**Hand-over after the visit to the housewares chain**

The customer sells small kitchens and wants a basic countertop microwave oven to go with them. Buyers are people in small flats who warm plates and cook simple meals. Volume is 200,000 a year.

- **Place:** an open shelf, free at the back. The oven may take 520 mm in width, 280 mm in height and 440 mm in depth, from the front of the handle to the cord's outlet. One person lifts it, so 15 kg at most.
- **Food:** at least 14 litres of room. It must use the chain's stock 272 mm glass turntable tray (0.68 kg) and turn it with 25 N of food and dish. The food must be visible while it cooks.
- **Power:** 230 V, 50 Hz, household socket, at most 1.4 kW drawn and at least 700 W into the food. Runs last up to 30 minutes in a room of up to 35 °C.
- **Door:** the user reaches straight in from the front, also when seated. It opens at least 95 degrees to a firm stop that takes 30 N at the handle, and needs a pull of no more than 40 N.
- **Use:** time and power level are set at the front, with a tone at the end. Expect steam, spilt soup and a wet cloth.
- **Safety:** IEC 60335-2-25, including door interlocks and leakage of at most 50 W/m² at 50 mm.
- **Cost:** 45 euros ex works. The customer will not pay for lightness or extra functions.

The maker is a general appliance factory with casting, machining, press work, tube and wire work, welding, enamelling, plating, painting, plastics, rubber, printing and electronics. It has the usual suppliers of motors, electrical parts, glass, fasteners and insulation.

**Design reasoning**

**What the shelf and the food ask**

The tray fixes the cavity. With 8 mm or more round 272 mm, it needs at least 288 mm each way. I take 294 mm wide, 311 mm deep and 178 mm high, which gives 16.3 litres.

The load cases are 32 N on the turntable (25 N plus the tray), 40 N pulling the handle, and 30 N pushing the open door against its stop. About 400 W of the 1.2 kW input becomes heat outside the food.

**Power parts beside the cavity**

Behind the cavity, the power parts don't fit. A door and handle of 64 mm, 288 mm for the tray, 80 mm for the transformer at its shallowest and 19 mm for the cord's outlet add up to 451 mm, against 440 mm allowed. So they stand in a bay about 132 mm wide at the right, where the width limit has room. The control panel closes the bay's front.

**Iron rather than an inverter**

An inverter would save weight that nobody pays for. A plain 3.5 kg transformer with capacitor and diode costs less, and the mass limit allows it. The magnetron stands on a waveguide 86 mm wide inside, well over half of the 122 mm wavelength, which opens into the cavity behind a mica cover.

Carrying off 400 W at a 20 K rise takes about 17 litres of air a second: 400 / (1.2 × 1005 × 20). A 96 mm fan draws it through the back plate. The upper part goes through the magnetron's fins, the lower part over the transformer. A duct sends some of the magnetron's air through the cavity, where it carries steam out by the roof.

**A cavity of thin painted sheet**

Stainless steel would need no paint but costs more. I use painted DC01, 0.6 mm for floor, roof and walls and 0.8 mm for the face and back plates, spot welded at flanges. The floor has a shallow dish for spills, with a raised middle round the motor's shaft. Sealer closes the floor's edge.

**A door that holds waves in without touching**

A seal that relies on bare metal contact suffers from dirt and wear. A choke works across a gap. A plain quarter-wave trench would be 31 mm deep, more than the whole 28 mm door. Hooked teeth tune a trench of about 12 mm instead. The steel land in front of it stands 1.5 mm off the face plate and laps the cavity's opening by 8 mm at the sides.

The window is a steel screen with 768 holes of 3 mm, behind toughened glass. A film keeps steam out of the holes. The PP choke cover snaps on with twelve clips, which saves screws.

**Hooks that pull, and three switches**

A drop-down door would put 240 mm of door between a seated user and the food, so the door swings sideways. Two hooks on one sliding acetal bar climb 30 degree ramps, then slide down 45 degree slopes that draw the door shut. A spring keeps them pulling.

The hook tips press the latch switch and the stop switch by 1.9 mm, and both change over at 1.2 mm. On a 45 degree slope, about 0.7 mm of door travel therefore opens them. The third switch, the monitor, changes later; if the latch switch has welded shut, it shorts the supply and blows the fuse. The ramps and switches sit on one carrier of glass-filled PBT. Nylon would take up water and shift them against the hooks.

**A stop close to the hinge**

A strap far out on the door would see less force but would cross the opening. I put a third pin 22 mm from the pivot, which meets a horn on the lower hinge at 106 degrees. The handle is 303 mm out, so 30 N becomes 30 × 303 / 22 = 413 N. Over a 4 mm pin that is 33 MPa in shear. The lower hinge and bracket are 2 mm S355, the upper ones mild steel.

**Turning the tray**

A 2.5 rpm motor turns a three-armed stay. Its PPSU rollers run on the floor and carry the tray, so the motor's shaft doesn't bear the load. The tray turns at twice the stay's speed, 5 rpm.

**A front for a wet cloth**

Knobs leave gaps round their shafts. One printed foil covers seven keys and the display. Under it, thin tongues of the panel frame press switches on the board, so no separate buttons are needed.

**Making it at 200,000 a year**

- Floor, roof, left wall and door panel are drawn, with inside radii of at least two thicknesses. Holes near formed metal are pierced afterwards.
- Plates, right wall, waveguide and case are blanked, pierced and folded, with reliefs at the corners.
- Hinges, brackets, the choke ring and small holders run in progressive dies. Hinge pins are cold headed.
- Frames, handle, ducts, fan, latch parts and feet are injection moulded, with even walls, draft and few slides.
- The shaft seal is pressed in silicone; foils and foam are die-cut; the latch spring is coiled.
- The base is galvanised, which saves painting it.

Magnetron, transformer, capacitor, diode, motors, switches, lamp, cut-out, cord parts and fasteners are bought as standard types, door glass and mica cut to size.

**Order of assembly**

Weld the cavity with its plates, waveguide and hinges, seal it and paint it. Fit the turntable motor, cut-out and mica, then the switch carrier, magnetron, ducts, lamp and fan. Add the control panel. Screw transformer and capacitor to the base and bring it up from below, then connect the cord. Build the door, hang it and snap on the choke cover, whose lug under the upper hinge stops the door lifting off. Slide the case on from behind. Test earth, interlocks and leakage, then add stay and tray.

**Check against the brief**

- Width: met, 455 mm of 520 over the side screws. Height: met, 253.5 mm of 280 over the hinge's lug. Depth: met, 395 mm of 440 from handle to cord outlet.
- Mass: met, 13.5 kg of 15.
- Room: met, 16.3 litres against 14. The tray clears the side walls by 11 mm.
- 25 N on the tray: to be tested.
- Food visible: to be tested. A 25 W lamp lights the cavity, but the holes open only about 18% of the screen. The lamp is dark with the door open, because it burns only while the fan is switched on to cool its duct; I estimate 95 °C at the duct's hottest spot with the fan turning.
- Input: met, 1.2 kW of 1.4, or 5.2 A behind an 8 A fuse. Output: to be tested; the magnetron is rated at 800 W.
- 30-minute runs at 35 °C: to be tested. With the fan locked, the cut-out on the cavity's roof would feel a hot magnetron late, so the magnetron is bought with a 125 °C cut-out of its own on its yoke. It cuts off the transformer and leaves the fan switched on, and the lamp too, which with a locked fan burns on without cooling air. Before release, tests must show that it stays shut through a normal run and opens in time with the fan locked, and that the lamp doesn't overheat its duct before the set time ends. There is no high-voltage fuse; a test with the capacitor and the diode shorted in turn must show whether one has to go in.
- Reach from the front: met by the side-hung door. Opening: met, 106 degrees against 95. 30 N on the stop: to be tested.
- Pull: to be tested; I estimate 15 to 31 N, depending on friction.
- Time, power level and tone: to be tested with the control board's circuit and software.
- Steam, spills and wiping: to be tested.
- Leakage: to be tested. My estimates of the choke at 2450 MHz differ widely, 49 and 33 dB, and its corners have no teeth. Before release, the choke must be worked out with its corners, and the ring given teeth there if more than 50 W/m² gets out.
- Interlocks: missed, and the weakest point. A straight 3 mm rod through a hook slot can reach one plunger at a time. The oven won't run on one switch, but the standard asks for a concealed interlock, and a switch that the rod can reach isn't one. Before release, the stop switch must move to where a straight rod through a slot reaches neither the switch nor the part that presses it, which may cost an extra part and some door travel before it changes over. That place, the part that presses the switch there and the door travel have still to be worked out. The latch switch stays, because it must open before the monitor changes, or opening the door would blow the fuse. The model still has the stop switch where the rod can reach it.
- Insulation distances: two optocoupler pads on the control board lie 0.9 mm apart, short of the 2.5 mm I want between mains copper. Diodes hold them within 1.2 V of each other. This stays open until a test with the two pads shorted shows no hazard; otherwise their leads must be spread to give the 2.5 mm.
- The rest of IEC 60335-2-25, with the door's endurance: to be tested.
- 45 euros: not costed. The iron transformer, painted mild steel, unpainted base, foil keypad and clipped choke cover serve it.

design.py (build123d, millimetres) builds the pieces and their assembly, and ends with product, the parts list, where each made piece names the folder of its shop programs. Its other words: bodies: what moves as one, the first standing still; joins: how the copies of a body hold; joints: a tree, each at 0 in the pose drawn; holds_by: the pair that keeps a setting, or hand, or load; lifts_off: kept on by its weight, or free to be pulled out; stops: copies that meet at the end of a range; couples: gears, screws, belts and cables; followers: pushed along until they touch; springs: their two ends; cables: drawn only; order: each copy with the way it comes from, and how far; show: about six seconds of the product at work; planet: wheels on a carrier; in_place: wound, tied or threaded where it sits; limbs: a latch, tab or flap that bends as part of its piece; carries: the load of its use; yearly: how many are made in a year; spec: the ratings, loads, sizes and flows of such a product; aside: pushed off its place meanwhile. Part 1 of 3:

FILE: design.py
"""Cabinet and door pieces share one datum: on the floor, in the plane of the face plate, under the cavity's middle.
Door pieces are drawn shut."""
from itertools import pairwise
from math import atan2, copysign, cos, radians, sin, tan

from build123d import *
from build123d.topology import SkipClean


# Cabinet
LEFT, RIGHT, BOTTOM, TOP = -169, 280, 9, 249
BASE_Z = 14
THIN, THICK, HINGE_T = 0.6, 0.8, 2
LAP, SILL = 12, 24  # flanges for spot welds and for the base screws
IN_LEFT, IN_RIGHT, IN_TOP = LEFT + THIN, RIGHT - THIN, TOP - THIN
BASE_UNDER = BASE_Z - THICK
TONGUE_L, GROOVE_W, REAR_FLANGE = 8, 1, 15  # the face plate's flanges tuck into a groove folded along the front of the case
FRONT_INSET, BACK_INSET = 2 * THIN, 3  # from the inside of the case; the groove slides in over the back plate
SIDE_VENTS, BASE_VENTS = [(50 + 9 * k, 218) for k in range(24)], [(172 + 8 * k, 42) for k in range(7)]  # slots
LABEL_X, LABEL_Z, LABEL_W, LABEL_H, FILM_T = 99, 230.5, 96, 19, 0.1

# Cavity
CAVITY_W, CAVITY_D, FLOOR_Z, ROOF_Z = 294, 311, 34, 212
WALL_X, MID_Y, MID_Z = CAVITY_W / 2, THICK + CAVITY_D / 2, (FLOOR_Z + ROOF_Z) / 2
BAY_X, BACK_Y = WALL_X + THIN, THICK + CAVITY_D
REAR_Y = BACK_Y + THICK
DRAW_R, CORNER_R = 2, 5
DISH_TOP, DISH_FLOOR, DISH_DEPTH = 250, 218, 5
HUMP_BASE, HUMP_TOP, HUMP_H, SEAL_HOLE = 38, 26, 3, 12
DISH_Z = FLOOR_Z - DISH_DEPTH
SCOOP_Y, SCOOP_Z, SCOOP_DEPTH, SCOOP_RIM, SCOOP_FLAT = 150, 130, 15, (244, 96, 16), (176, 12, 4)
VAULT_X, VAULT_Y, VAULT_H, VAULT_RIM, VAULT_FLAT = -6, 150, 10, (248, 184, 20), (196, 132, 10)
PLAIN_SPOT, PLAIN_D = (-62, -30), 40  # left without holes in the roof's field
VENT_D, VENT_PITCH = 4, 7.5
PATCH_D, PATCH_PITCH = 3.2, 4.6
MICA_Y, MICA_Z, MICA_L, MICA_H, MICA_T = 160, 135, 150, 44, 0.4
MICA_RIVETS = [(MICA_Y + side * 68, MICA_Z) for side in (-1, 1)]

# Waveguide and power parts
GUIDE_Y, GUIDE_W, GUIDE_END, GUIDE_LOW, GUIDE_TOP, GUIDE_LAP = 165, 86, 232, 112, 146, 15
TUBE_X, TUBE_W, TUBE_Z, TUBE_TOP = 209, 80, GUIDE_TOP + THIN, 204
TUBE_SCREWS = [(TUBE_X + side * 15, GUIDE_Y + side * 51) for side in (-1, 1)]
STAY_X, STAY_Z, STAY_SCREW_X = TUBE_X + TUBE_W / 2, 222, 259
TRANSFORMER_X, TRANSFORMER_Y = 217, 111
TRANSFORMER_HOLES = [(x, y) for x in (-40, 40) for y in (-44, 44)]
TRANSFORMER_SCREWS = [(TRANSFORMER_X + x, TRANSFORMER_Y + y) for x, y in TRANSFORMER_HOLES]
CAN_X, CAN_Y, CAN_W, CAN_H, CAN_L, STRAP_PITCH = 217, 236, 52, 32, 70, 74
CUSHION_T, CAN_Z = 2, BASE_Z + 1.3  # the holder presses the can into its cushion
STRAP_SCREWS = [(CAN_X + side * STRAP_PITCH / 2, CAN_Y) for side in (-1, 1)]
FAN_X, FAN_Y, FAN_Z, FAN_D, FAN_PITCH, BLADES, FAN_HUB_D, HUB_L, FAN_SEAT = 213, 238, 158, 96, 20, 4, 10, 16, 7
FAN_SCREWS = [(FAN_X + side * 22, FAN_Z) for side in (-1, 1)]
FAN_RIBS, FAN_RIB, FAN_RIB_H = [(FAN_X + side * 12.5, FAN_Z) for side in (-1, 1)], (3, 60, 1), 2.4  # stiffen the back plate beside the motor's legs
HOOD_W, HOOD_Y, DUCT_WALL = 108, 236, 2
SNOUT_Y, SNOUT_Z = GUIDE_Y + TUBE_W / 2 + 1, 152.5  # air above this level goes through the magnetron, the rest to the transformer
LEADS_X, LEADS_Y = FAN_X - 44, BACK_Y - 7
HOOD_SCREWS = [(x, FAN_Z + HOOD_W / 2 + 7) for x in (188, 218)]
DUCT_X, DUCT_END, DUCT_LOW, DUCT_TOP = 206, 124, 157, 206  # takes half the air that leaves the magnetron
STRIP_Z = 218.5  # screws in the wall's rim above the roof
DUCT_SCREWS, CUTOUT_Y = [(78, STRIP_Z), (112, STRIP_Z)], 222
LAMP_Y, LAMP_Z = 94, 181
LAMP_SCREWS = [(LAMP_Y + side * 19, LAMP_Z) for side in (-1, 1)]
FILTER_X, FILTER_Y, FILTER_Z, FILTER_W, FILTER_L, BOARD_T = 203, 270, 220, 80, 60, 1.6
FILTER_HOLES = [(x, y) for x in (-35, 35) for y in (-25, 25)]
FILTER_TABS = {"live in": (0, 23), "neutral in": (-32, -10), "live out": (21, 22), "neutral out": (21, -22), "earth": (35, -5)}
CORD_X, EARTH_X, CORD_Z = 128, 100, 234
GUARDS = [Pos(WALL_X, y, ROOF_Z + LAP) for y in (175, 278)] + [Pos(WALL_X, 222, FLOOR_Z - LAP) * Rot(X=180)]  # where wires cross the right wall's edges
HARNESS_CLIPS = [Pos(STAY_X + THICK / 2, 212, STAY_Z + 7), Pos(162, GUIDE_Y - GUIDE_W / 2 - GUIDE_LAP, GUIDE_TOP) * Rot(90, 0, -90)]  # on the chassis support and the waveguide's flange
EYE_Z = 4.5  # of a clip, above the sheet's edge

# Turntable; the tray and its roller stay are loose accessories
TRAY_D, TRACK_R, ROLLER_D, ROLLER_W, AXLE_D, ROLLERS = 272, 104, 12, 5, 4, 3
AXLE_Z, TRAY_Z = DISH_Z + ROLLER_D / 2, DISH_Z + ROLLER_D
SHAFT_D, SHAFT_FLAT, SHAFT_TOP, HUB_Z, ARM_T = 7, 2.5, 40.5, 33.75, 2.5
HUB_D, HUB_LAND, HUB_TOP, HUB_TIP, FUNNEL_D = 11.5, 42.2, 45, 3, 24  # the cone finds the funnel under the tray from 10 aside
MOTOR_Z, MOTOR_OFFSET, EAR_PITCH, EAR_DROP = DISH_Z - THIN - THICK, 10, 70, 6
MOTOR_SCREWS = [(side * EAR_PITCH / 2, MOTOR_OFFSET) for side in (-1, 1)]

# Door
OPEN = 106
DOOR_RIGHT, FRONT_Y, RIM_Y, COVER_Y, WALL, NOSE_R, DRAFT = 177.5, -28, -2.4, -0.4, 2.5, 12, 0.6
INNER_Y = FRONT_Y + WALL
PIVOT, PIN_D, PIN_L, PIN_PLAY, PIN_HEAD = (-162, -10), 4, 5.5, 0.2, (7, 1.2)
STOP_R, STOP_ANGLE = 22, 22  # a third pin meets a horn of the lower hinge
STOP_PIN = (PIVOT[0] + STOP_R * cos(radians(STOP_ANGLE)), PIVOT[1] + STOP_R * sin(radians(STOP_ANGLE)))
UPPER_HINGE_Z, LOWER_HINGE_Z, HINGE_PLAY, UNHOOK = 240, 6.5, 1, 4  # undersides; without its choke cover the door lifts off
UPPER_BRACKET_Z, LOWER_BRACKET_Z = UPPER_HINGE_Z + HINGE_T + HINGE_PLAY, LOWER_HINGE_Z + HINGE_T  # the door rests on the lower hinge
BRACKET_X, BRACKET_L, BASE_LEFT = LEFT + 2.8, 54, -130
KNOB_X, KNOB_D, KNOB_TOP, SHOULDER_TOP = -150, 10, 253.5, 247  # the upper hinge's lug, which stands up through the front edge of the case
NOTCH_LEFT, NOTCH_RIGHT, NOTCH_H = -128, -141, 5.5  # the ends of the T round the upper hinge: in the choke cover, and in the face plate
REBATE_X, REBATE_DEPTH, REBATE_R = -157, 0.8, 5  # its stem runs down the choke cover's edge
WINDOW_X, WINDOW_Z = 4, 126
WINDOW = (WINDOW_X, WINDOW_Z)
COVER_OPENING, COVER_LIP = (278, 193, 3), 1
CHOKE_W, CHOKE_H, TRENCH_W, TRENCH_Y, LAND_Y, LAND_R = 332, 222, 11, -15, COVER_Y - COVER_LIP - 0.1, 1.2
LAND = (CHOKE_W - 2 * TRENCH_W, CHOKE_H - 2 * TRENCH_W, 11)  # runs on under the cover's lip, and laps the face plate all round
RING_Y = TRENCH_Y + THIN
TOOTH_H, TOOTH_W, TOOTH_LIP, TOOTH_PITCH = RIM_Y - 0.1 - RING_Y, 8.7, 7, 19.5  # hooked teeth tune the trench to 2450 MHz
SLIT_W, SLIT_ROOT, SLIT_COUNT = 7, 8.4, (15, 9)
SLITS_X, SLITS_Z = ([TOOTH_PITCH * (k - count // 2) for k in range(count)] for count in SLIT_COUNT)
WELL_RIM, WELL_FLAT, WELL_DEPTH, FILM_SIZE = (258, 182, 5), (247, 171, 3), 7, (243, 167, 2)
WELL_Y = LAND_Y - WELL_DEPTH
SCREEN_D, SCREEN_PITCH, SCREEN_COUNT = 3, (6.8, 5.7), (32, 24)
SIGHT_W, SIGHT_H, GLASS_LAP, GLASS_T, TAPE_T = 226, 136, 8, 3, 1
GLASS_SIZE, STOPPER_Y, STOPPER_T = (SIGHT_W + 2 * GLASS_LAP, SIGHT_H + 2 * GLASS_LAP, 2), INNER_Y + TAPE_T + GLASS_T, 2
DOOR_SCREWS = [(x, WINDOW_Z + side * (CHOKE_H - TRENCH_W + 1) / 2) for x in (SLITS_X[2], SLITS_X[-3]) for side in (-1, 1)]  # each under a slit
CLIPS_X, CLIPS_Z, CLIP_W, CLIP_L, CLIP_BARB, CLIP_SLOPE = SLITS_X[1::4], SLITS_Z[2::4], 4, 7, 1.1, 50  # the sloped barbs let go when prised
CLIP_ROOM, CLIP_WINDOW = 0.3, (6, 2.5)  # lets the choke cover grow when warm
CLIP_WINDOW_Z = TOOTH_H - CLIP_L - CLIP_WINDOW[1] / 2
HANDLE_X, HANDLE_Z, HANDLE_L, HANDLE_W, HANDLE_GAP, HANDLE_PITCH = 141, 124, 172, 18, 20, 120
HANDLE_SCREWS = [(HANDLE_X, HANDLE_Z + side * HANDLE_PITCH / 2) for side in (-1, 1)]

# Latch
HOOKS_Z, SLOTS_Z = (66.5, 160.5), (71, 163)
HOOK_X, HOOK_T, HOOK_H, HOOK_DROP, HOOK_NOSE, HOOK_TIP = 169.5, 4, 6, 6.5, 23.5, 6.5
ARCH_Y, BACK_SLOPE, BELLY_SLOPE, ARCH_R, BROW_R, TIP_R = 8, 9, 7, 50, 6, 0.8  # the arm arches down to an upright, square tip
THROAT_Y, BROW_Z = HOOK_NOSE - HOOK_TIP, HOOK_H - (HOOK_NOSE - ARCH_Y) * tan(radians(BACK_SLOPE))
SLOT_X, SLOT_W, SLOT_H = 170, 8, 24
TAKE_UP, CATCH, RAMP_T, RAMP_SLOPE, SEAT_SLOPE = 1, 4.4, 2.2, 30, 45  # when shut, the hook stands off its stop, its heel on the slope behind the ramp's crest
SEAT_Z = TAKE_UP - HOOK_DROP
SEAT_Y = THROAT_Y + TIP_R * (1 - tan(radians(SEAT_SLOPE / 2)))
BAR_LOW, BAR_TOP, BAR_Y, LIFT_ROOM = 50, 180, TRENCH_Y - THICK - 0.3, 6
HOOK_SLOT_H = HOOK_DROP + HOOK_H + 1
HOOK_SLOTS_Z = [z + HOOK_H + LIFT_ROOM - HOOK_SLOT_H / 2 for z in HOOKS_Z]
SPRING_Y, SPRING_D, SPRING_WIRE, SPRING_L = -20, 6.2, 0.7, 34
CARRIER_X, CARRIER_SCREWS, CARRIER_PILOT = 180, [(10, 45), (10, 136)], 2.5  # the wider pilot of a glass-filled plastic
SWITCH_L, SWITCH_H, SWITCH_T, SWITCH_HOLE = 27.8, 15.9, 10.3, 3.1  # standard V3 microswitch
SWITCH_HOLES, PLUNGER_Y, PLUNGER_H = [(2.8, -13.1), (25, -2.8)], 4.8, 2.8
LATCH_PRESS, MONITOR_PRESS, MONITOR_LEAN = 1.9, 2.2, 30  # when shut; a switch changes over at 1.2

# Control panel: a foil keypad over seven keys and a display
PANEL_LEFT = 179
PANEL_X = (PANEL_LEFT + RIGHT) / 2
FOIL_W, FOIL_H, FOIL_Z, FOIL_T = 93, 211, 131.5, 0.18
BOARD_W, BOARD_H, BOARD_Y, BOARD_Z = 92, 194, -19.5, 131  # the display stands in its window, just behind the foil
BOARD_HOLES = [(x, z) for x in (-41, 41) for z in (-91, -10, 91)]
DISPLAY_Z, DISPLAY_W, DISPLAY_H = 75, 52, 20  # from the board's middle
KEYS = [(x, z) for z in (12, -18) for x in (-26, 0, 26)] + [(0, -48)]  # from the board's middle
CONTROL_PLUGS, PLUG_PITCHES = {"mains": (-12, -88), "relays": (7, -88), "door": (-30, -3)}, (7.92, 7.92, 2.5)
KEY_W, KEY_L, KEY_T, KEY_SLIT, KEY_SWITCH_H, KEY_GAP = 12, 20, 1.3, 1.5, 5.1, 0.3
KEY_ROOTS = [(PANEL_X + x, BOARD_Z + z + 0.75 * KEY_L) for x, z in KEYS]
PANEL_SCREWS = [(PANEL_X + x, z) for x in (-34, 34) for z in (26, 234)]

# Screws: tapping screws of 4.2 and 2.9 in plastics; M4 and M3 in collars, tapped parts and nuts
CLEAR, PILOT, BOSS_D, COLLAR_H, M4, M3 = 4.6, 3.2, 8.5, 1, 4, 3
SMALL_CLEAR, SMALL_PILOT, SMALL_BOSS_D = 3.3, 2.3, 6
FRONT_SCREWS, BACK_SCREWS = [(x, 17) for x in (-120, 60, 265)], [(x, REAR_Y - 17) for x in (-156, 60, 265)]
CASE_SCREWS = [(LEFT + 10, 130), (78, TOP - 10), (RIGHT - 10, 60), (RIGHT - 10, 234)]
SIDE_SCREW = (45, 22)
WASHER_T, TAPPED_L = 0.5, 4
FEET, FOOT_TOP, FOOT_SLOT, FOOT_FLOOR, SOLE_T = [(x, y) for x in (-126, 237) for y in (36, 277)], 17, (6, 4.4), 3.5, 1.5
SPIGOT = (1.8, 15, 1.2)  # ribs of the foot that stand in a slot of the base and take its drag

# Planes to sketch on, with the datum's own axes: (x, z) on ACROSS, (y, z) on ALONG
ACROSS = lambda y: Plane.XZ.offset(-y)  # looks toward the user
ALONG = lambda x: Plane.YZ.offset(x)
LEVEL = lambda z: Plane.XY.offset(z)


def block(x0, x1, y0, y1, z0, z1, mode=Mode.ADD):
    with Locations(((x0 + x1) / 2, (y0 + y1) / 2, (z0 + z1) / 2)):
        return Box(abs(x1 - x0), abs(y1 - y0), abs(z1 - z0), mode=mode)


def pad(plane, points, size, depth, draft=0, mode=Mode.ADD):
    """Extrudes a circle (d), a rectangle (w, h, r if rounded) or a polygon (list of corners) at each point."""
    with BuildPart() as feature:
        with BuildSketch():
            if isinstance(size, list):
                Polygon(*size, align=None)
            elif isinstance(size, tuple):
                RectangleRounded(*size) if len(size) == 3 else Rectangle(*size)
            else:
                Circle(size / 2)
        extrude(amount=abs(depth), taper=draft)
    solid = feature.part if depth > 0 else feature.part.mirror(Plane.XY)
    with Locations(*[plane.location * Pos(p) for p in points]):
        add(solid, mode=mode)


def holes(plane, points, size, depth, draft=0):
    pad(plane, points, size, depth, draft, Mode.SUBTRACT)


def collars(plane, points, way=1, d=M4):
    """Tapped collars drawn out of the sheet; the plane is the face that they stand on."""
    pad(plane, points, d + THICK, way * COLLAR_H)
    holes(plane.offset(-way * THICK), points, d, way * (THICK + COLLAR_H))


def field(u0, u1, v0, v1, pitch):
    """Staggered rows of perforations."""
    rise = pitch * sin(radians(60))
    return [(u0 + (i + row % 2 / 2) * pitch, v0 + row * rise) for row in range(int((v1 - v0) / rise) + 1) for i in range(int((u1 - u0) / pitch + 1 - row % 2 / 2))]


def folded(plane, path, t, length, radii=None, draft=0):
    """Adds a strip folded along the path, with the metal on its right; inside radii are one thickness unless given."""
    corners = [Vector(p) for p in path]
    rights = [(b - a).normalized().cross(Vector(0, 0, 1)) for a, b in pairwise(corners)]
    mitres = [rights[0], *[(m + n) / (1 + m.dot(n)) for m, n in pairwise(rights)], rights[-1]]
    others = [corner + mitre * t for corner, mitre in zip(corners, mitres)]
    with BuildSketch(plane) as section:
        Polygon(*others, *corners[::-1], align=None)
        for k, radius in enumerate(radii or [t] * (len(path) - 2), 1):
            inner, outer = (corners[k], others[k]) if rights[k - 1].cross(rights[k]).Z > 0 else (others[k], corners[k])
            fillet(section.vertices().sort_by_distance(outer)[0], radius + t)
            fillet(section.vertices().sort_by_distance(inner)[0], radius)
    extrude(section.sketch, length, dir=plane.z_dir, taper=draft)


def recess(plane, centre, rim, flat, depth, mode):
    """Lofts a pressed recess from its rim to its flat."""
    sections = []
    for height, size in ((0, rim), (depth, flat)):
        with BuildSketch(plane.offset(height)) as section:
            with Locations(centre):
                RectangleRounded(*size)
        sections.append(section.sketch)
    loft(sections, ruled=True, mode=mode)


def edges_in(part, axis, *places):
    """The edges that lie in the planes at these places along the axis."""
    return [e for e in part.edges() for p in places if all(abs((e @ u).dot(axis.direction) - p) < 0.01 for u in (0, 0.4, 1))]


def clip(place, length, width, barb=0.6, slope=90):
    """Adds a snap arm along z; its barb points along x and catches at the given length, at that slope to the arm."""
    tip = length + barb / tan(radians(slope))
    with BuildPart() as arm:
        pad(ACROSS(width / 2), [(0, 0)], [(-1.6, 0), (-0.15, 0), (0, length), (barb, tip), (barb, tip + 0.5), (-0.5, tip + 2.5), (-1.2, tip + 2.5)], width)
        pad(Plane.XY, [(0, 0)], (6, width), tip + 3, DRAFT, Mode.INTERSECT)
    add(place * arm.part)


# ---------------------------------------------------------------- cavity
# A drawn piece lies between two forms: grow = 0 gives the punch, grow = THIN the die. z = 0 is the inside of the cavity.
def tray_form(grow):
    with BuildPart() as form:
        pad(LEVEL(THIN - grow), [(0, 0)], (CAVITY_W - 2 * (THIN - grow), CAVITY_D - 2 * (THIN - grow), CORNER_R + grow), 2 * LAP)
        fillet(edges_in(form.part, Axis.Z, THIN - grow), DRAW_R + grow)
    return form.part


def floor_form(grow):
    with BuildPart() as form:
        add(tray_form(grow))
        with BuildSketch(Plane.XZ):
            with Locations((0, THIN - grow)):
                Polygon((0, 0), (DISH_TOP / 2, 0), (DISH_FLOOR / 2, DISH_DEPTH), (HUMP_BASE / 2, DISH_DEPTH), (HUMP_TOP / 2, DISH_DEPTH - HUMP_H), (0, DISH_DEPTH - HUMP_H), align=None)
        revolve(mode=Mode.SUBTRACT)
        fillet([e for e in form.edges().filter_by(GeomType.CIRCLE) if e.is_closed], 2 * DRAW_R)
    return form.part


def make_cavity_floor():
    with BuildPart() as floor:
        add(floor_form(THIN))
        add(floor_form(0), mode=Mode.SUBTRACT)
        holes(Plane.XY, [(0, 0)], SEAL_HOLE, LAP)
        split(bisect_by=LEVEL(LAP), keep=Keep.BOTTOM)
    return floor.part


def roof_form(grow):
    with BuildPart() as form:
        add(tray_form(grow))
        recess(LEVEL(THIN - grow), (VAULT_X, VAULT_Y - MID_Y), VAULT_RIM, VAULT_FLAT, VAULT_H, Mode.SUBTRACT)
        fillet([e for e in edges_in(form.part, Axis.Z, THIN - grow, THIN - grow + VAULT_H) if abs(e.center().X) < WALL_X - LAP and abs(e.center().Y) < MID_Y - LAP], 2 * DRAW_R)
    return form.part


VAULT_VENTS = [p for p in field(-96, 66, -60, 50, VENT_PITCH) if (Vector(p) - Vector(PLAIN_SPOT)).length > PLAIN_D / 2]
REAR_VENTS = field(-132, 80, 104, 138, VENT_PITCH)
ROOF_HOLES = [(y - MID_Y, STRIP_Z - ROOF_Z, PILOT) for y, _ in DUCT_SCREWS] + [(CUTOUT_Y - MID_Y, STRIP_Z - ROOF_Z, CLEAR)]


def make_cavity_roof():
    with BuildPart() as roof:
        add(roof_form(THIN))
        add(roof_form(0), mode=Mode.SUBTRACT)
        split(bisect_by=LEVEL(LAP), keep=Keep.BOTTOM)
        for y, z, d in ROOF_HOLES:
            holes(ALONG(WALL_X), [(y, z)], d, -1)
        holes(Plane.XY, VAULT_VENTS + REAR_VENTS, VENT_D, LAP)
    return roof.part


WALL_H = ROOF_Z - FLOOR_Z + 2 * LAP
SCREW_ROOM = (MID_Z - CASE_SCREWS[0][1], LAP, 8)  # a notch in the left wall's rear flange


def left_wall_form(grow):
    """x runs from front to back, y downward."""
    with BuildPart() as form:
        pad(LEVEL(THIN - grow), [(0, 0)], (CAVITY_D - 2 * (THIN - grow), WALL_H + 2 * LAP), 2 * LAP)
        fillet(form.edges().filter_by(Axis.Y).group_by(Axis.Z)[0], DRAW_R + grow)
        recess(LEVEL(THIN - grow), (SCOOP_Y - MID_Y, MID_Z - SCOOP_Z), SCOOP_RIM, SCOOP_FLAT, SCOOP_DEPTH, Mode.SUBTRACT)
        fillet([e for e in edges_in(form.part, Axis.Z, THIN - grow, THIN - grow + SCOOP_DEPTH) if abs(e.center().X) < MID_Y - LAP and abs(e.center().Y) < WALL_H / 2], DRAW_R)
    return form.part


def make_left_wall():
    with BuildPart() as wall:
        add(left_wall_form(THIN))
        add(left_wall_form(0), mode=Mode.SUBTRACT)
        pad(LEVEL(-1), [(0, 0)], (2 * CAVITY_D, WALL_H), SCOOP_DEPTH + 2, mode=Mode.INTERSECT)
        holes(LEVEL(LAP), [(side * CAVITY_D / 2, 0) for side in (-1, 1)], (LAP, WALL_H), LAP)
        holes(ALONG(CAVITY_D / 2), [SCREW_ROOM[:2]], SCREW_ROOM[2], -2 * THIN)
    return wall.part

def make_right_wall():
    with BuildPart() as wall:
        folded(LEVEL(FLOOR_Z - LAP), [(WALL_X + LAP, BACK_Y - THIN), (BAY_X, BACK_Y - THIN), (BAY_X, THICK + THIN), (WALL_X + LAP, THICK + THIN)], THIN, WALL_H)
        patch = [(y, z) for y, z in field(17.5, 150, 146, 180, PATCH_PITCH) if y < 66 or z > 161]
        holes(ALONG(WALL_X), [(GUIDE_Y, MICA_Z - 2)], (GUIDE_W - 4, 22, 4), THIN)  # the waveguide's mouth
        holes(ALONG(WALL_X), MICA_RIVETS, 3, THIN)
        holes(ALONG(WALL_X), DUCT_SCREWS, PILOT, THIN)
        holes(ALONG(WALL_X), [(CUTOUT_Y, STRIP_Z)], CLEAR, THIN)
        holes(ALONG(WALL_X), patch, PATCH_D, THIN)
    return wall.part

def make_seam_sealer():  # fills the groove round the floor and closes its four corners
    with BuildPart() as sealer:
        block(-WALL_X - DRAW_R, WALL_X + THIN, -CAVITY_D / 2, CAVITY_D / 2, 0.1, DRAW_R)
        add(tray_form(THIN), mode=Mode.SUBTRACT)
        for side, radius in ((-1, DRAW_R + THIN), (1, 2 * THIN)):
            holes(Plane.XY, [(side * (WALL_X + LAP / 2), 0)], (LAP, CAVITY_D, radius), LAP)
    return sealer.part


def make_waveguide():
    near, far, top, behind = GUIDE_Y - GUIDE_W / 2, GUIDE_Y + GUIDE_W / 2, GUIDE_TOP - THIN, GUIDE_END + THIN + 0.05
    with BuildPart() as guide:
        folded(ALONG(BAY_X + 3 * THIN), [(near - GUIDE_LAP, GUIDE_TOP), (near, GUIDE_TOP), (near, GUIDE_LOW), (far, GUIDE_LOW), (far, GUIDE_TOP), (far + GUIDE_LAP, GUIDE_TOP)],
               THIN, GUIDE_END - BAY_X - 5 * THIN)
        folded(ACROSS(far - 2 * THIN), [(BAY_X, GUIDE_LOW - LAP), (BAY_X, GUIDE_LOW), (GUIDE_END, GUIDE_LOW), (GUIDE_END, GUIDE_TOP), (GUIDE_END + LAP, GUIDE_TOP)], THIN, GUIDE_W - 4 * THIN)
        for wall, out in ((near, -1), (far, 1)):  # welded laps close the four upright corners
            laps = [(BAY_X, wall + 9 * out), (BAY_X, wall), (behind, wall), (behind, wall - 9 * out)]
            folded(LEVEL(GUIDE_LOW + 3 * THIN), laps[::-out], THIN, GUIDE_TOP - GUIDE_LOW - 7 * THIN)
        holes(LEVEL(top), TUBE_SCREWS, CLEAR, THIN)
    return guide.part


def make_waveguide_lid():
    width = GUIDE_W + 2 * GUIDE_LAP
    with BuildPart() as lid:
        folded(ACROSS(GUIDE_Y + width / 2), [(BAY_X + THIN, TUBE_Z + 9), (BAY_X + THIN, TUBE_Z), (GUIDE_END + LAP, TUBE_Z)], THIN, width)
        holes(LEVEL(GUIDE_TOP), [(TUBE_X, GUIDE_Y)], 22, THIN)
        holes(LEVEL(GUIDE_TOP), TUBE_SCREWS, CLEAR, THIN)
    return lid.part


def make_motor_bracket():
    with BuildPart() as bracket:
        ear, step, top = EAR_PITCH / 2 + 6, EAR_PITCH / 2 - 7, THICK
        folded(ACROSS(MOTOR_OFFSET + 20), [(-ear, top - EAR_DROP), (-step, top - EAR_DROP), (-step, top), (step, top), (step, top - EAR_DROP), (ear, top - EAR_DROP)], THICK, 42)
        holes(Plane.XY, [(0, 0)], SEAL_HOLE + 2, THICK)
        collars(LEVEL(THICK - EAR_DROP), MOTOR_SCREWS, d=M3)
    return bracket.part


# ---------------------------------------------------------------- cabinet
def end_plate(y, way, inset, flange, top_end):
    """Adds a plate with a flange on each side; way is 1 if they point back. The top flange runs to top_end."""
    left, right, low, top = IN_LEFT + inset + THICK, IN_RIGHT - inset - THICK, BASE_Z + THICK, IN_TOP - inset - THICK
    face, edge, notch = y + way * THICK, y + way * flange, 3 * THICK
    folded(LEVEL(low + notch), [(left, edge), (left, face), (right, face), (right, edge)][::way], THICK, top - low - 2 * notch)
    folded(ALONG(left + notch), [(edge, top), (face, top), (face, MID_Z)][::way], THICK, min(top_end, right - notch) - left - notch)
    folded(ALONG(left + notch), [(face, MID_Z), (face, low), (y + way * SILL, low)][::way], THICK, right - left - 2 * notch)
    block(right - notch, RIGHT, y, edge, STAY_Z - 9, TOP, Mode.SUBTRACT)  # lets the chassis support in


def make_face_plate():
    with BuildPart() as plate:
        end_plate(0, 1, FRONT_INSET, TONGUE_L, RIGHT)
        holes(ACROSS(THICK), [(0, MID_Z)], (CAVITY_W, ROOF_Z - FLOOR_Z, 3), THICK)
        holes(ACROSS(THICK), [(SLOT_X, z) for z in SLOTS_Z], (SLOT_W, SLOT_H, 0.5), THICK)
        for end, z in ((PIVOT[0] + 6, UPPER_HINGE_Z - HINGE_T), (NOTCH_RIGHT, UPPER_HINGE_Z)):  # the notch for the upper hinge
            holes(ACROSS(LAP), [(end - 20, z + 10)], (40, 20, 1), LAP)
        # behind the control panel: a window, and a flange for the latch carrier
        holes(ACROSS(THICK), [(CARRIER_X + 40, 119.5)], (72, 173, 2), THICK)
        holes(ACROSS(THICK), [(CARRIER_X + 3.7, 92)], (10, 112, 0.5), THICK)
        folded(LEVEL(38), [(CARRIER_X - 4, THICK), (CARRIER_X, THICK), (CARRIER_X, 18)], THICK, 108)
        holes(ALONG(CARRIER_X), CARRIER_SCREWS, SMALL_CLEAR + 0.7, THICK)
        holes(ACROSS(THICK), [*PANEL_SCREWS, (STAY_SCREW_X, STAY_Z)], CLEAR, THICK)
        collars(LEVEL(BASE_Z + THICK), FRONT_SCREWS)
    return plate.part


def make_back_plate():  # closes the cavity
    w, h, r = FAN_RIB
    with BuildPart() as plate:
        end_plate(REAR_Y, -1, BACK_INSET, LAP, BAY_X)
        block(BAY_X + 2, IN_RIGHT - BACK_INSET - THICK, BACK_Y, REAR_Y, STAY_Z - 6, IN_TOP - BACK_INSET)
        for y, mode in ((REAR_Y, Mode.ADD), (BACK_Y, Mode.SUBTRACT)):
            pad(ACROSS(y), FAN_RIBS, (w + 2 * FAN_RIB_H, h + 2 * FAN_RIB_H, r + FAN_RIB_H), -FAN_RIB_H, 45, mode)
        inlet = [p for p in field(FAN_X - 48, FAN_X + 48, FAN_Z - 48.5, FAN_Z + 49, 8) if all((Vector(p) - Vector(s)).length > 9 for s in FAN_SCREWS)
                 and all(abs(p[0] - x) > 8 or abs(p[1] - z) > h / 2 + 7 for x, z in FAN_RIBS)]
        holes(ACROSS(REAR_Y), [*FAN_SCREWS, *HOOD_SCREWS, (STAY_SCREW_X, STAY_Z), (EARTH_X, CORD_Z)], CLEAR, THICK)
        collars(ACROSS(BACK_Y), CASE_SCREWS)
        holes(ACROSS(REAR_Y), [(CORD_X, CORD_Z)], (14, 12, 2), THICK)
        collars(LEVEL(BASE_Z + THICK), BACK_SCREWS)
        holes(ACROSS(REAR_Y), field(-140, 66, 227, 233, 6), 4.5, THICK)
        holes(ACROSS(REAR_Y), inlet, 6, THICK)
    return plate.part


EMBOSS_H, HATCH, HATCH_EAR = 3.2, (110, 98), (25, 56)
BASE_EMBOSSES = [  # centre, flat top, height: room for the motor, three ribs, and a stop at each end of the capacitor
    ((0, MID_Y + MOTOR_OFFSET), (96, 84, 8), -EMBOSS_H), *[((x, MID_Y), (14, 190, 6), -EMBOSS_H) for x in (-90, 90, 156)],
    *[((CAN_X, CAN_Y + side * (CAN_L / 2 + BASE_Z + EMBOSS_H - CAN_Z + 2.5)), (12, 5, 2), EMBOSS_H) for side in (-1, 1)],
]


def make_base_plate():
    left, right = IN_LEFT + THICK, IN_RIGHT - THICK
    with BuildPart() as base:
        block(left + 3, right - 3, 3, BACK_Y, BASE_UNDER, BASE_Z)
        folded(ACROSS(BACK_Y - SILL - 4), [(left, BASE_Z + 15), (left, BASE_Z), (right, BASE_Z), (right, BASE_Z + 15)], THICK, BACK_Y - 2 * SILL - 8)
        folded(ALONG(BASE_LEFT), [(0, BOTTOM), (0, BASE_Z), (LAP, BASE_Z)], THICK, right - 3 - BASE_LEFT)
        block(LEFT, BASE_LEFT, 0, SILL + 1, BASE_UNDER, BASE_Z, Mode.SUBTRACT)  # room for the lower hinge
        for centre, (w, h, r), height in BASE_EMBOSSES:
            for z, mode in zip((BASE_Z, BASE_UNDER) if height > 0 else (BASE_UNDER, BASE_Z), (Mode.ADD, Mode.SUBTRACT)):
                pad(LEVEL(z), [centre], (w + 2 * EMBOSS_H, h + 2 * EMBOSS_H, r + EMBOSS_H), height, 45, mode)
        holes(LEVEL(BASE_UNDER), FRONT_SCREWS + BACK_SCREWS + TRANSFORMER_SCREWS + STRAP_SCREWS, CLEAR, THICK)
        for slot in (FOOT_SLOT, SPIGOT[:2]):
            holes(LEVEL(BASE_UNDER), FEET, slot, THICK)
        # a hatch under the turntable's motor: it is snipped out at its corners, turned round, and screwed back by its ears
        (width, depth), hatch = HATCH, Plane((*BASE_EMBOSSES[0][0], BASE_UNDER))
        with BuildSketch(hatch):
            for slit, mode in ((2, Mode.ADD), (0, Mode.SUBTRACT)):
                Rectangle(width + 2 * slit, depth + 2 * slit, mode=mode)
                with Locations((HATCH_EAR[0], 0)):
                    RectangleRounded(12 + 2 * slit, 2 * (HATCH_EAR[1] + 5 + slit), 3 + slit, mode=mode)
            with GridLocations(width, depth, 2, 2):
                Circle(3, mode=Mode.SUBTRACT)
        extrude(amount=THICK, mode=Mode.SUBTRACT)
        for way, d in ((1, CLEAR), (-1, PILOT)):
            holes(hatch, [(way * HATCH_EAR[0], side * HATCH_EAR[1]) for side in (-1, 1)], d, THICK)
        holes(LEVEL(BASE_UNDER), BASE_VENTS, (4, 24, 1.5), THICK)
        collars(ALONG(left), [SIDE_SCREW])
        collars(ALONG(right), [SIDE_SCREW], -1)
    return base.part


def hem(plane, centre, gap, legs, length):
    """Adds a sheet folded back on itself round the centre; its legs, the upper and the lower one, run along the sketch's x."""
    with BuildSketch(plane) as section:
        with Locations(centre):
            Circle(gap / 2 + THIN)
            Circle(gap / 2, mode=Mode.SUBTRACT)
            with Locations((copysign(LAP / 2, legs[0]), 0)):
                Rectangle(LAP, LAP, mode=Mode.SUBTRACT)
            for side, leg in zip((1, -1), legs):
                with Locations((leg / 2, side * (gap + THIN) / 2)):
                    Rectangle(abs(leg), THIN)
    extrude(section.sketch, length, dir=plane.z_dir)


def make_outer_case():
    front, back, hem_z, groove_l = 2.5 * THIN, REAR_Y - 2 * THIN, BOTTOM + 1.5 * THIN, TONGUE_L - 1
    grooves = [  # the plane of each section, with x to the rear and y outward, and its length
        (Plane((NOTCH_RIGHT + 1, front, TOP), (0, 1, 0), (1, 0, 0)), RIGHT - NOTCH_RIGHT - 9),
        (Plane((LEFT, front, 32), (0, 1, 0), (0, 0, 1)), 200), (Plane((RIGHT, front, 210), (0, 1, 0), (0, 0, -1)), 178)]
    with BuildPart() as case:
        folded(ACROSS(back), [(IN_RIGHT, hem_z), (IN_RIGHT, IN_TOP), (IN_LEFT, IN_TOP), (IN_LEFT, hem_z)], THIN, back - front)
        # hems along the bottom, and at the front a double fold that leaves a groove
        for x in (LEFT + 1.5 * THIN, RIGHT - 1.5 * THIN):
            hem(Plane((x, back, hem_z), (0, 0, 1), (0, -1, 0)), (0, 0), THIN, (3.1, 3.1), back - front)
        for plane, length in grooves:
            hem(plane, (0, -1.5 * THIN), THIN, (groove_l, groove_l), length)
            hem(plane, (groove_l, -3 * THIN - GROOVE_W / 2), GROOVE_W, (-5, -5), length)
        holes(LEVEL(IN_TOP), [(KNOB_X, 0)], (KNOB_D + 1, 2 * (THICK + HINGE_T) + 1, 0.5), THIN)  # slides onto the upper hinge's lug
        # rear flanges
        folded(ALONG(LEFT + REAR_FLANGE + 1), [(REAR_Y, TOP - REAR_FLANGE), (REAR_Y, IN_TOP), (REAR_Y - LAP, IN_TOP)], THIN, RIGHT - LEFT - 2 * REAR_FLANGE - 2)
        block(EARTH_X - 8, CORD_X + 12, REAR_Y, REAR_Y + THIN, ROOF_Z, CORD_Z + 9, Mode.SUBTRACT)
        folded(LEVEL(BASE_Z + 2), [(IN_RIGHT, REAR_Y - LAP), (IN_RIGHT, REAR_Y), (RIGHT - REAR_FLANGE, REAR_Y)], THIN, TOP - BASE_Z - 5)
        folded(LEVEL(BASE_Z + 2), [(LEFT + REAR_FLANGE, REAR_Y), (IN_LEFT, REAR_Y), (IN_LEFT, REAR_Y - LAP)], THIN, TOP - BASE_Z - 5)
        holes(ACROSS(REAR_Y + THIN), CASE_SCREWS, CLEAR, THIN)
        holes(ALONG(LEFT), [SIDE_SCREW], CLEAR, RIGHT - LEFT)
        holes(ALONG(LEFT), SIDE_VENTS, (4, 36, 1.5), THIN)
    return case.part


def make_chassis_support():
    with BuildPart() as stay:
        folded(LEVEL(STAY_Z - 7), [(STAY_SCREW_X + 7, BACK_Y - THICK), (STAY_X + THICK, BACK_Y - THICK), (STAY_X + THICK, 2 * THICK), (STAY_SCREW_X + 7, 2 * THICK)], THICK, 14)
        collars(ACROSS(2 * THICK), [(STAY_SCREW_X, STAY_Z)], -1)
        collars(ACROSS(BACK_Y - THICK), [(STAY_SCREW_X, STAY_Z)])
        holes(ALONG(STAY_X), [(GUIDE_Y, STAY_Z)], CLEAR, THICK)
    return stay.part


def make_capacitor_holder():
    side, ear, top = CAN_W / 2, STRAP_PITCH / 2 + 6, CAN_Z - BASE_Z + CAN_H
    with BuildPart() as strap:
        folded(ACROSS(8), [(ear, 0), (side, 0), (side, top), (-side, top), (-side, 0), (-ear, 0)], THICK, 16, [THICK, CAN_H / 2, CAN_H / 2, THICK])
        holes(Plane.XY, [(x - CAN_X, 0) for x, _ in STRAP_SCREWS], CLEAR, THICK)
    return strap.part


def make_capacitor_cushion():
    with BuildPart() as cushion:
        pad(Plane.XY, [(0, 0)], (CAN_W - CAN_H, CAN_L - 20, 2), CUSHION_T)
    return cushion.part


def make_upper_hinge():
    left, eye, foot = PIVOT[0] - 3.5, 9, ROOF_Z + LAP + 0.5
    with BuildPart() as hinge:
        folded(ALONG(left), [(THICK, foot), (THICK, UPPER_HINGE_Z), (PIVOT[1], UPPER_HINGE_Z)], HINGE_T, PIVOT[0] + eye / 2 - left)
        block(left, left + 30, THICK, THICK + HINGE_T, foot, UPPER_HINGE_Z - 5)  # takes two spot welds
        with BuildSketch(ACROSS(THICK + HINGE_T)) as lug:  # its shoulder closes the notch in the face plate
            with Locations((KNOB_X - KNOB_D / 2, foot)):
                Rectangle(NOTCH_RIGHT - 0.3 - KNOB_X + KNOB_D / 2, SHOULDER_TOP - foot, align=Align.MIN)
            fillet(lug.vertices().group_by(Axis.Y)[-1].sort_by(Axis.X)[-1], 3.5)
            with Locations((KNOB_X, KNOB_TOP - KNOB_D)):
                SlotOverall(2 * KNOB_D, KNOB_D, rotation=90)
        extrude(amount=HINGE_T)
        pad(LEVEL(UPPER_HINGE_Z), [PIVOT], eye, HINGE_T)
        holes(LEVEL(UPPER_HINGE_Z), [PIVOT], PIN_D + PIN_PLAY, HINGE_T)
    return hinge.part


def make_lower_hinge():
    top, left, right, front, step = LOWER_HINGE_Z + HINGE_T, LEFT + 3, BASE_LEFT - 1, PIVOT[1] - STOP_R - 3, 6
    with BuildPart() as hinge:
        folded(ALONG(left), [(-4, top), (step, top), (step + BASE_Z - top, BASE_Z), (SILL, BASE_Z)], HINGE_T, right - left)
        pad(LEVEL(LOWER_HINGE_Z), [((LEFT + right) / 2, front / 2)], (right - LEFT, -front, 3), HINGE_T)
        holes(LEVEL(LOWER_HINGE_Z), [PIVOT], PIN_D + PIN_PLAY, HINGE_T)
        with BuildSketch(LEVEL(LOWER_HINGE_Z)) as path:  # the stop pin swings round outside the plate until it meets the horn
            with Locations(Pos(PIVOT) * Rot(Z=STOP_ANGLE - OPEN) * Pos(-STOP_R, -PIN_D / 2)):
                Rectangle(3 * STOP_R, 2 * STOP_R, align=Align.MIN)
            split(bisect_by=ACROSS(STOP_PIN[1] + PIN_D / 2 + 0.6))
            with Locations(PIVOT):
                Circle(STOP_R - PIN_D / 2 - 0.5, mode=Mode.SUBTRACT)
            fillet(path.vertices().sort_by_distance((*PIVOT, 0))[:2], 1.5)
        extrude(amount=HINGE_T, mode=Mode.SUBTRACT)
    return hinge.part


def make_foot():
    thick, span, high = SPIGOT
    with BuildPart() as ribs:
        pad(LEVEL(FOOT_FLOOR), [(0, side * (span + 6) / 4) for side in (-1, 1)], (thick, span / 2 - 3), BASE_Z + high - FOOT_FLOOR, DRAFT)
        pad(LEVEL(BASE_Z + high), [(0, 0)], FOOT_TOP - 1, FOOT_FLOOR - BASE_Z - high, 10, Mode.INTERSECT)
    with BuildPart() as foot:
        pad(LEVEL(BASE_UNDER), [(0, 0)], FOOT_TOP, SOLE_T - BASE_UNDER, 10)
        holes(LEVEL(BASE_UNDER), [(0, 0)], FOOT_TOP - 3.2, FOOT_FLOOR - BASE_UNDER, 10)
        add(ribs.part)
        for turn in (0, 180):  # two snap arms, each over a window
            holes(Plane.XY.rotated((0, 0, turn)), [(FOOT_SLOT[0] / 2 + 0.6, 0)], (1.6, 4), FOOT_FLOOR)
            clip(Rot(Z=turn) * Pos(FOOT_SLOT[0] / 2 - 0.05, 0, FOOT_FLOOR), BASE_Z - FOOT_FLOOR + 0.05, 4)
    return foot.part


def make_rating_label():
    with BuildPart() as label:
        pad(Plane.XY, [(0, 0)], (LABEL_W, LABEL_H, 1), FILM_T)
    return label.part


# ---------------------------------------------------------------- door and control panel
def fascia(x0, x1, rim_y, inset=0):
    """The body of door and control panel, rounded along top and bottom; inset gives the room inside."""
    with BuildPart() as body:
        block(x0 + inset, x1 - inset, FRONT_Y + inset, rim_y, BOTTOM + inset, TOP - inset)
        draft(body.faces().filter_by(Axis.Y, reverse=True), ACROSS(rim_y), DRAFT)
        fillet(body.edges().filter_by(Axis.X).group_by(Axis.Y)[0], NOSE_R - inset)
        fillet([e for side in (0, -1) for e in body.faces().sort_by(Axis.X)[side].edges() if e.center().Y < rim_y - 1], 3 - inset)
    return body.part


DOOR_NOTCHES = [  # for the upper hinge, the lower bracket, and a blade that prises the choke cover off
    (LEFT - 1, LEFT + WALL + 0.5, -18, 0, UPPER_HINGE_Z - UNHOOK - 0.5, UPPER_HINGE_Z + HINGE_T + 0.8),
    (BRACKET_X - 0.2, BRACKET_X + BRACKET_L + 1, TRENCH_Y - HINGE_T - 0.3, 0, BOTTOM - 1, BOTTOM + WALL + 0.5),
    (CLIPS_X[-1] - 8, CLIPS_X[-1] + 8, RIM_Y - 1.5, 0, BOTTOM - 1, BOTTOM + WALL + 0.5),
]

def make_door_frame():
    rib_x, rib_w, root = DOOR_RIGHT - 9, 15, ACROSS(INNER_Y - 0.5)
    with BuildPart() as frame:
        add(fascia(LEFT, DOOR_RIGHT, RIM_Y))
        split(bisect_by=Plane((LEFT + 1.2, RIM_Y, 0), z_dir=(1, -1, 0)))  # a chamfer that swings clear of the face plate
        add(fascia(LEFT, DOOR_RIGHT, RIM_Y, WALL), mode=Mode.SUBTRACT)
        holes(ACROSS(INNER_Y), [WINDOW], (SIGHT_W, SIGHT_H, 6), WALL)
        holes(ACROSS(INNER_Y), HANDLE_SCREWS, CLEAR, WALL)
        # pegs round the glass, bosses for the door panel, and guides, stop and spring seat of the latch head
        pad(root, [(WINDOW_X + x, WINDOW_Z + side * (SIGHT_H / 2 + GLASS_LAP + 2)) for x in (-70, 70) for side in (-1, 1)], (20, 1.6), -3.5)
        pad(root, [(WINDOW_X + side * (SIGHT_W / 2 + GLASS_LAP + 2), WINDOW_Z) for side in (-1, 1)], (1.6, 20), -3.5)
        pad(root, DOOR_SCREWS, SMALL_BOSS_D + 0.4, INNER_Y - 0.5 - TRENCH_Y, DRAFT)
        holes(ACROSS(TRENCH_Y), DOOR_SCREWS, SMALL_PILOT, 10, DRAFT)
        pad(root, [(rib_x, z) for z in (BAR_LOW + 14, WINDOW_Z, BAR_TOP - 16)], (rib_w, 1.7), INNER_Y - 0.5 - BAR_Y, DRAFT)
        pad(root, [(HOOK_X + 1, z) for z in (BAR_LOW - 0.95, BAR_TOP + SPRING_L - 5, BAR_TOP + SPRING_L + 0.95)], (12, 2), INNER_Y - 0.5 - BAR_Y, DRAFT)
        holes(ACROSS(INNER_Y), [(HOOK_X, (BAR_LOW + BAR_TOP) / 2)], (HOOK_T + 0.4, BAR_TOP - BAR_LOW - 8), -12, -DRAFT)
        holes(ACROSS(SPRING_Y - SPRING_D / 2 - 0.2), [(HOOK_X, BAR_TOP + SPRING_L - 5)], (SPRING_D + 0.4, 4), -12, -DRAFT)
        for notch in DOOR_NOTCHES:
            block(*notch, Mode.SUBTRACT)
    return frame.part


def make_handle():
    back, depth = FRONT_Y - HANDLE_GAP, 16
    with BuildPart() as handle:
        for inset, mode in ((0, Mode.ADD), (WALL, Mode.SUBTRACT)):  # open toward the door
            pad(ACROSS(back), [(HANDLE_X, HANDLE_Z)], (HANDLE_W - 2 * inset, HANDLE_L - 2 * inset, 4 - inset), depth - inset, DRAFT, mode)
            fillet(edges_in(handle.part, Axis.Y, back - depth + inset), 3.5 - inset)
        pad(ACROSS(back - depth + WALL), HANDLE_SCREWS, BOSS_D + 0.5, WALL - HANDLE_GAP - depth, DRAFT)
        holes(ACROSS(FRONT_Y), HANDLE_SCREWS, PILOT + 0.2, HANDLE_GAP + depth - WALL - 1, DRAFT)
    return handle.part


def make_glass_tape():
    with BuildPart() as tape:
        pad(Plane.XY, [(0, 0)], GLASS_SIZE, TAPE_T)
        holes(Plane.XY, [(0, 0)], (SIGHT_W + 2, SIGHT_H + 2, 7), TAPE_T)
    return tape.part


def make_glass_stopper():
    face, left, right = ACROSS(STOPPER_Y + STOPPER_T), WINDOW_X + SIGHT_W / 2 + 2, HANDLE_X + 7
    with BuildPart() as stopper:
        pad(face, [((left + right) / 2, HANDLE_Z)], (right - left, HANDLE_PITCH + 16, 3), STOPPER_T, DRAFT)
        pad(ACROSS(STOPPER_Y), HANDLE_SCREWS, BOSS_D, STOPPER_Y - INNER_Y, DRAFT)
        holes(ACROSS(INNER_Y), HANDLE_SCREWS, CLEAR + 0.1, INNER_Y - STOPPER_Y - STOPPER_T, DRAFT)
    return stopper.part


def door_panel_form(grow):
    """z = 0 is the land that faces the oven; the flange round it and the window's well sink toward +z."""
    inset, floor = THIN - grow, LAND_Y - RING_Y + grow
    with BuildPart() as form:
        pad(LEVEL(floor), [(0, 0)], (CHOKE_W + 4 * LAP, CHOKE_H + 4 * LAP), -2 * LAP)
        holes(LEVEL(floor), [(0, 0)], (LAND[0] - 2 * grow, LAND[1] - 2 * grow, LAND[2] - grow), grow - floor)
        fillet(form.faces().sort_by(Axis.Z)[-1].inner_wires()[0].edges(), DRAW_R + grow)
        fillet(edges_in(form.part, Axis.Z, grow), LAND_R + inset)
        wider = grow * tan(atan2(WELL_DEPTH, (WELL_RIM[0] - WELL_FLAT[0]) / 2) / 2)
        rim, flat = ([w + 2 * wider, h + 2 * wider, r + wider] for w, h, r in (WELL_RIM, WELL_FLAT))
        recess(LEVEL(grow), (WINDOW_X, 0), rim, flat, WELL_DEPTH, Mode.ADD)
        fillet(edges_in(form.part, Axis.Z, WELL_DEPTH + grow), DRAW_R + grow)
        fillet([e for e in edges_in(form.part, Axis.Z, grow) if abs(e.center().X - WINDOW_X) < rim[0] / 2 + 1 and abs(e.center().Y) < rim[1] / 2 + 1], LAND_R + inset)
    return form.part


TRENCH_HOLES = [(x, z - WINDOW_Z) for x, z in DOOR_SCREWS]
BAND_HOLES = [(WINDOW_X + (i - (SCREEN_COUNT[0] - 0.5 - row) / 2) * SCREEN_PITCH[0], (row - 0.5) * SCREEN_PITCH[1]) for row in (0, 1) for i in range(SCREEN_COUNT[0])]
BANDS = [(row + 1 - SCREEN_COUNT[1] / 2) * SCREEN_PITCH[1] for row in range(0, SCREEN_COUNT[1], 2)]  # the screen repeats every two rows


def make_door_panel():
    width = (SCREEN_COUNT[0] + 1) * SCREEN_PITCH[0]
    with BuildPart() as band:
        pad(LEVEL(WELL_DEPTH), [(WINDOW_X, 0)], (width, 2 * SCREEN_PITCH[1]), THIN)
        holes(LEVEL(WELL_DEPTH), BAND_HOLES, SCREEN_D, THIN)
    with BuildPart() as panel:
        add(door_panel_form(THIN))
        add(door_panel_form(0), mode=Mode.SUBTRACT)
        pad(Plane.XY, [(0, 0)], (CHOKE_W, CHOKE_H, LAP), 2 * LAP, mode=Mode.INTERSECT)
        holes(Plane.XY, TRENCH_HOLES, SMALL_CLEAR, 2 * LAP)
        holes(Plane.XY, [(WINDOW_X, 0)], (width, SCREEN_COUNT[1] * SCREEN_PITCH[1]), LAP)
        with SkipClean(), Locations(*[(0, y) for y in BANDS]):  # each band stays a face of its own
            add(band.part, clean=False)
    return panel.part


CHOKE_SIDES = [  # the middle of each outer wall, with y pointing outward; its slits, and its windows for clips
    (Rot(Z=turn + half) * Pos(0, span / 2), slits, clips) for turn, span, slits, clips in ((0, CHOKE_H, SLITS_X, CLIPS_X), (90, CHOKE_W, SLITS_Z, CLIPS_Z)) for half in (0, 180)]


def make_choke_ring():  # lies on the door panel's flange, and its four toothed walls close the trench
    under, inner = TOOTH_H - THIN, TRENCH_W - DRAW_R - 0.2
    section = [(-3, THIN), (-THIN, THIN), (-THIN, under), (THIN - TOOTH_W, under), (THIN - TOOTH_W, TOOTH_H - TOOTH_LIP)]
    slit = [(1, SLIT_ROOT), (1, LAP), (-TRENCH_W, LAP), (-TRENCH_W, 2), (-2, 2), (-2, SLIT_ROOT)]
    walls = []
    for place, slits, clips in CHOKE_SIDES:
        end = slits[-1] + TOOTH_PITCH - SLIT_W / 2
        with BuildPart() as wall:
            folded(ALONG(-end), section, THIN, 2 * end)
            with Locations(*[(x, 0) for x in slits]):
                holes(ALONG(-SLIT_W / 2), [(0, 0)], slit, SLIT_W)
            holes(ACROSS(0), [(x, CLIP_WINDOW_Z) for x in clips], CLIP_WINDOW, THIN)
        walls.append(place * wall.part)
    with BuildPart() as ring:
        pad(Plane.XY, [(0, 0)], (CHOKE_W - 4, CHOKE_H - 4, 3), THIN)
        holes(Plane.XY, [(0, 0)], (CHOKE_W - 2 * inner, CHOKE_H - 2 * inner, LAND[2] + TRENCH_W - inner), THIN)
        add(walls)
        holes(Plane.XY, TRENCH_HOLES, SMALL_CLEAR, THIN)
    return ring.part


def make_latch_guide():  # carries the pull of the hooks in line with them
    left, right = CHOKE_W / 2 - TRENCH_W + 1, HOOK_X + 4
    with BuildPart() as guide:
        pad(ACROSS(TRENCH_Y), [((left + right) / 2, (BAR_LOW + BAR_TOP) / 2 + 1)], (right - left, BAR_TOP - BAR_LOW + 14, 2), THICK)
        holes(ACROSS(TRENCH_Y), [(HOOK_X + 2.4, z - LIFT_ROOM / 2) for z in HOOK_SLOTS_Z], (10, HOOK_SLOT_H + LIFT_ROOM + 1, 0.5), THICK)
    return guide.part


def make_sealer_film():
    with BuildPart() as film:
        pad(Plane.XY, [(0, 0)], FILM_SIZE, FILM_T)
    return film.part


def make_hinge_bracket(upper):
    z, edge = UPPER_BRACKET_Z if upper else LOWER_BRACKET_Z + HINGE_T, RIM_Y - 0.4
    left, right = PIVOT[0] + 7, BRACKET_X + BRACKET_L  # the bend starts clear of the pin's eye
    path = [(edge, z), (TRENCH_Y, z), (TRENCH_Y, z - 18)] if upper else [(TRENCH_Y, z + 18), (TRENCH_Y, z), (edge, z)]
    thick, eye = HINGE_T if upper else -HINGE_T, PIVOT[0] - BRACKET_X
    with BuildPart() as bracket:
        folded(ALONG(left), path, HINGE_T, right - left)
        pad(LEVEL(z), [(PIVOT[0], (edge + PIVOT[1] - eye) / 2)], (2 * eye, edge - PIVOT[1] + eye, 2), thick)
        block(PIVOT[0], left, TRENCH_Y + HINGE_T, edge, z, z + thick)
        if not upper:
            pad(LEVEL(z), [STOP_PIN], 11, thick)
        holes(LEVEL(z), [PIVOT] if upper else [PIVOT, STOP_PIN], PIN_D + 0.05, thick)
    return bracket.part


PIN_PROFILE = [(0, -PIN_L), (PIN_D / 2 - 0.4, -PIN_L), (PIN_D / 2, 0.7 - PIN_L), (PIN_D / 2, 0), (PIN_HEAD[0] / 2, 0), (PIN_HEAD[0] / 2, PIN_HEAD[1] - 0.3),
               (PIN_HEAD[0] / 2 - 0.3, PIN_HEAD[1]), (0, PIN_HEAD[1])]


def make_hinge_pin():  # its head is projection welded on the bracket
    with BuildPart() as pin:
        turned(PIN_PROFILE)
    return pin.part


PANEL_PLACE = Pos(0, LAND_Y, WINDOW_Z) * Rot(X=90)
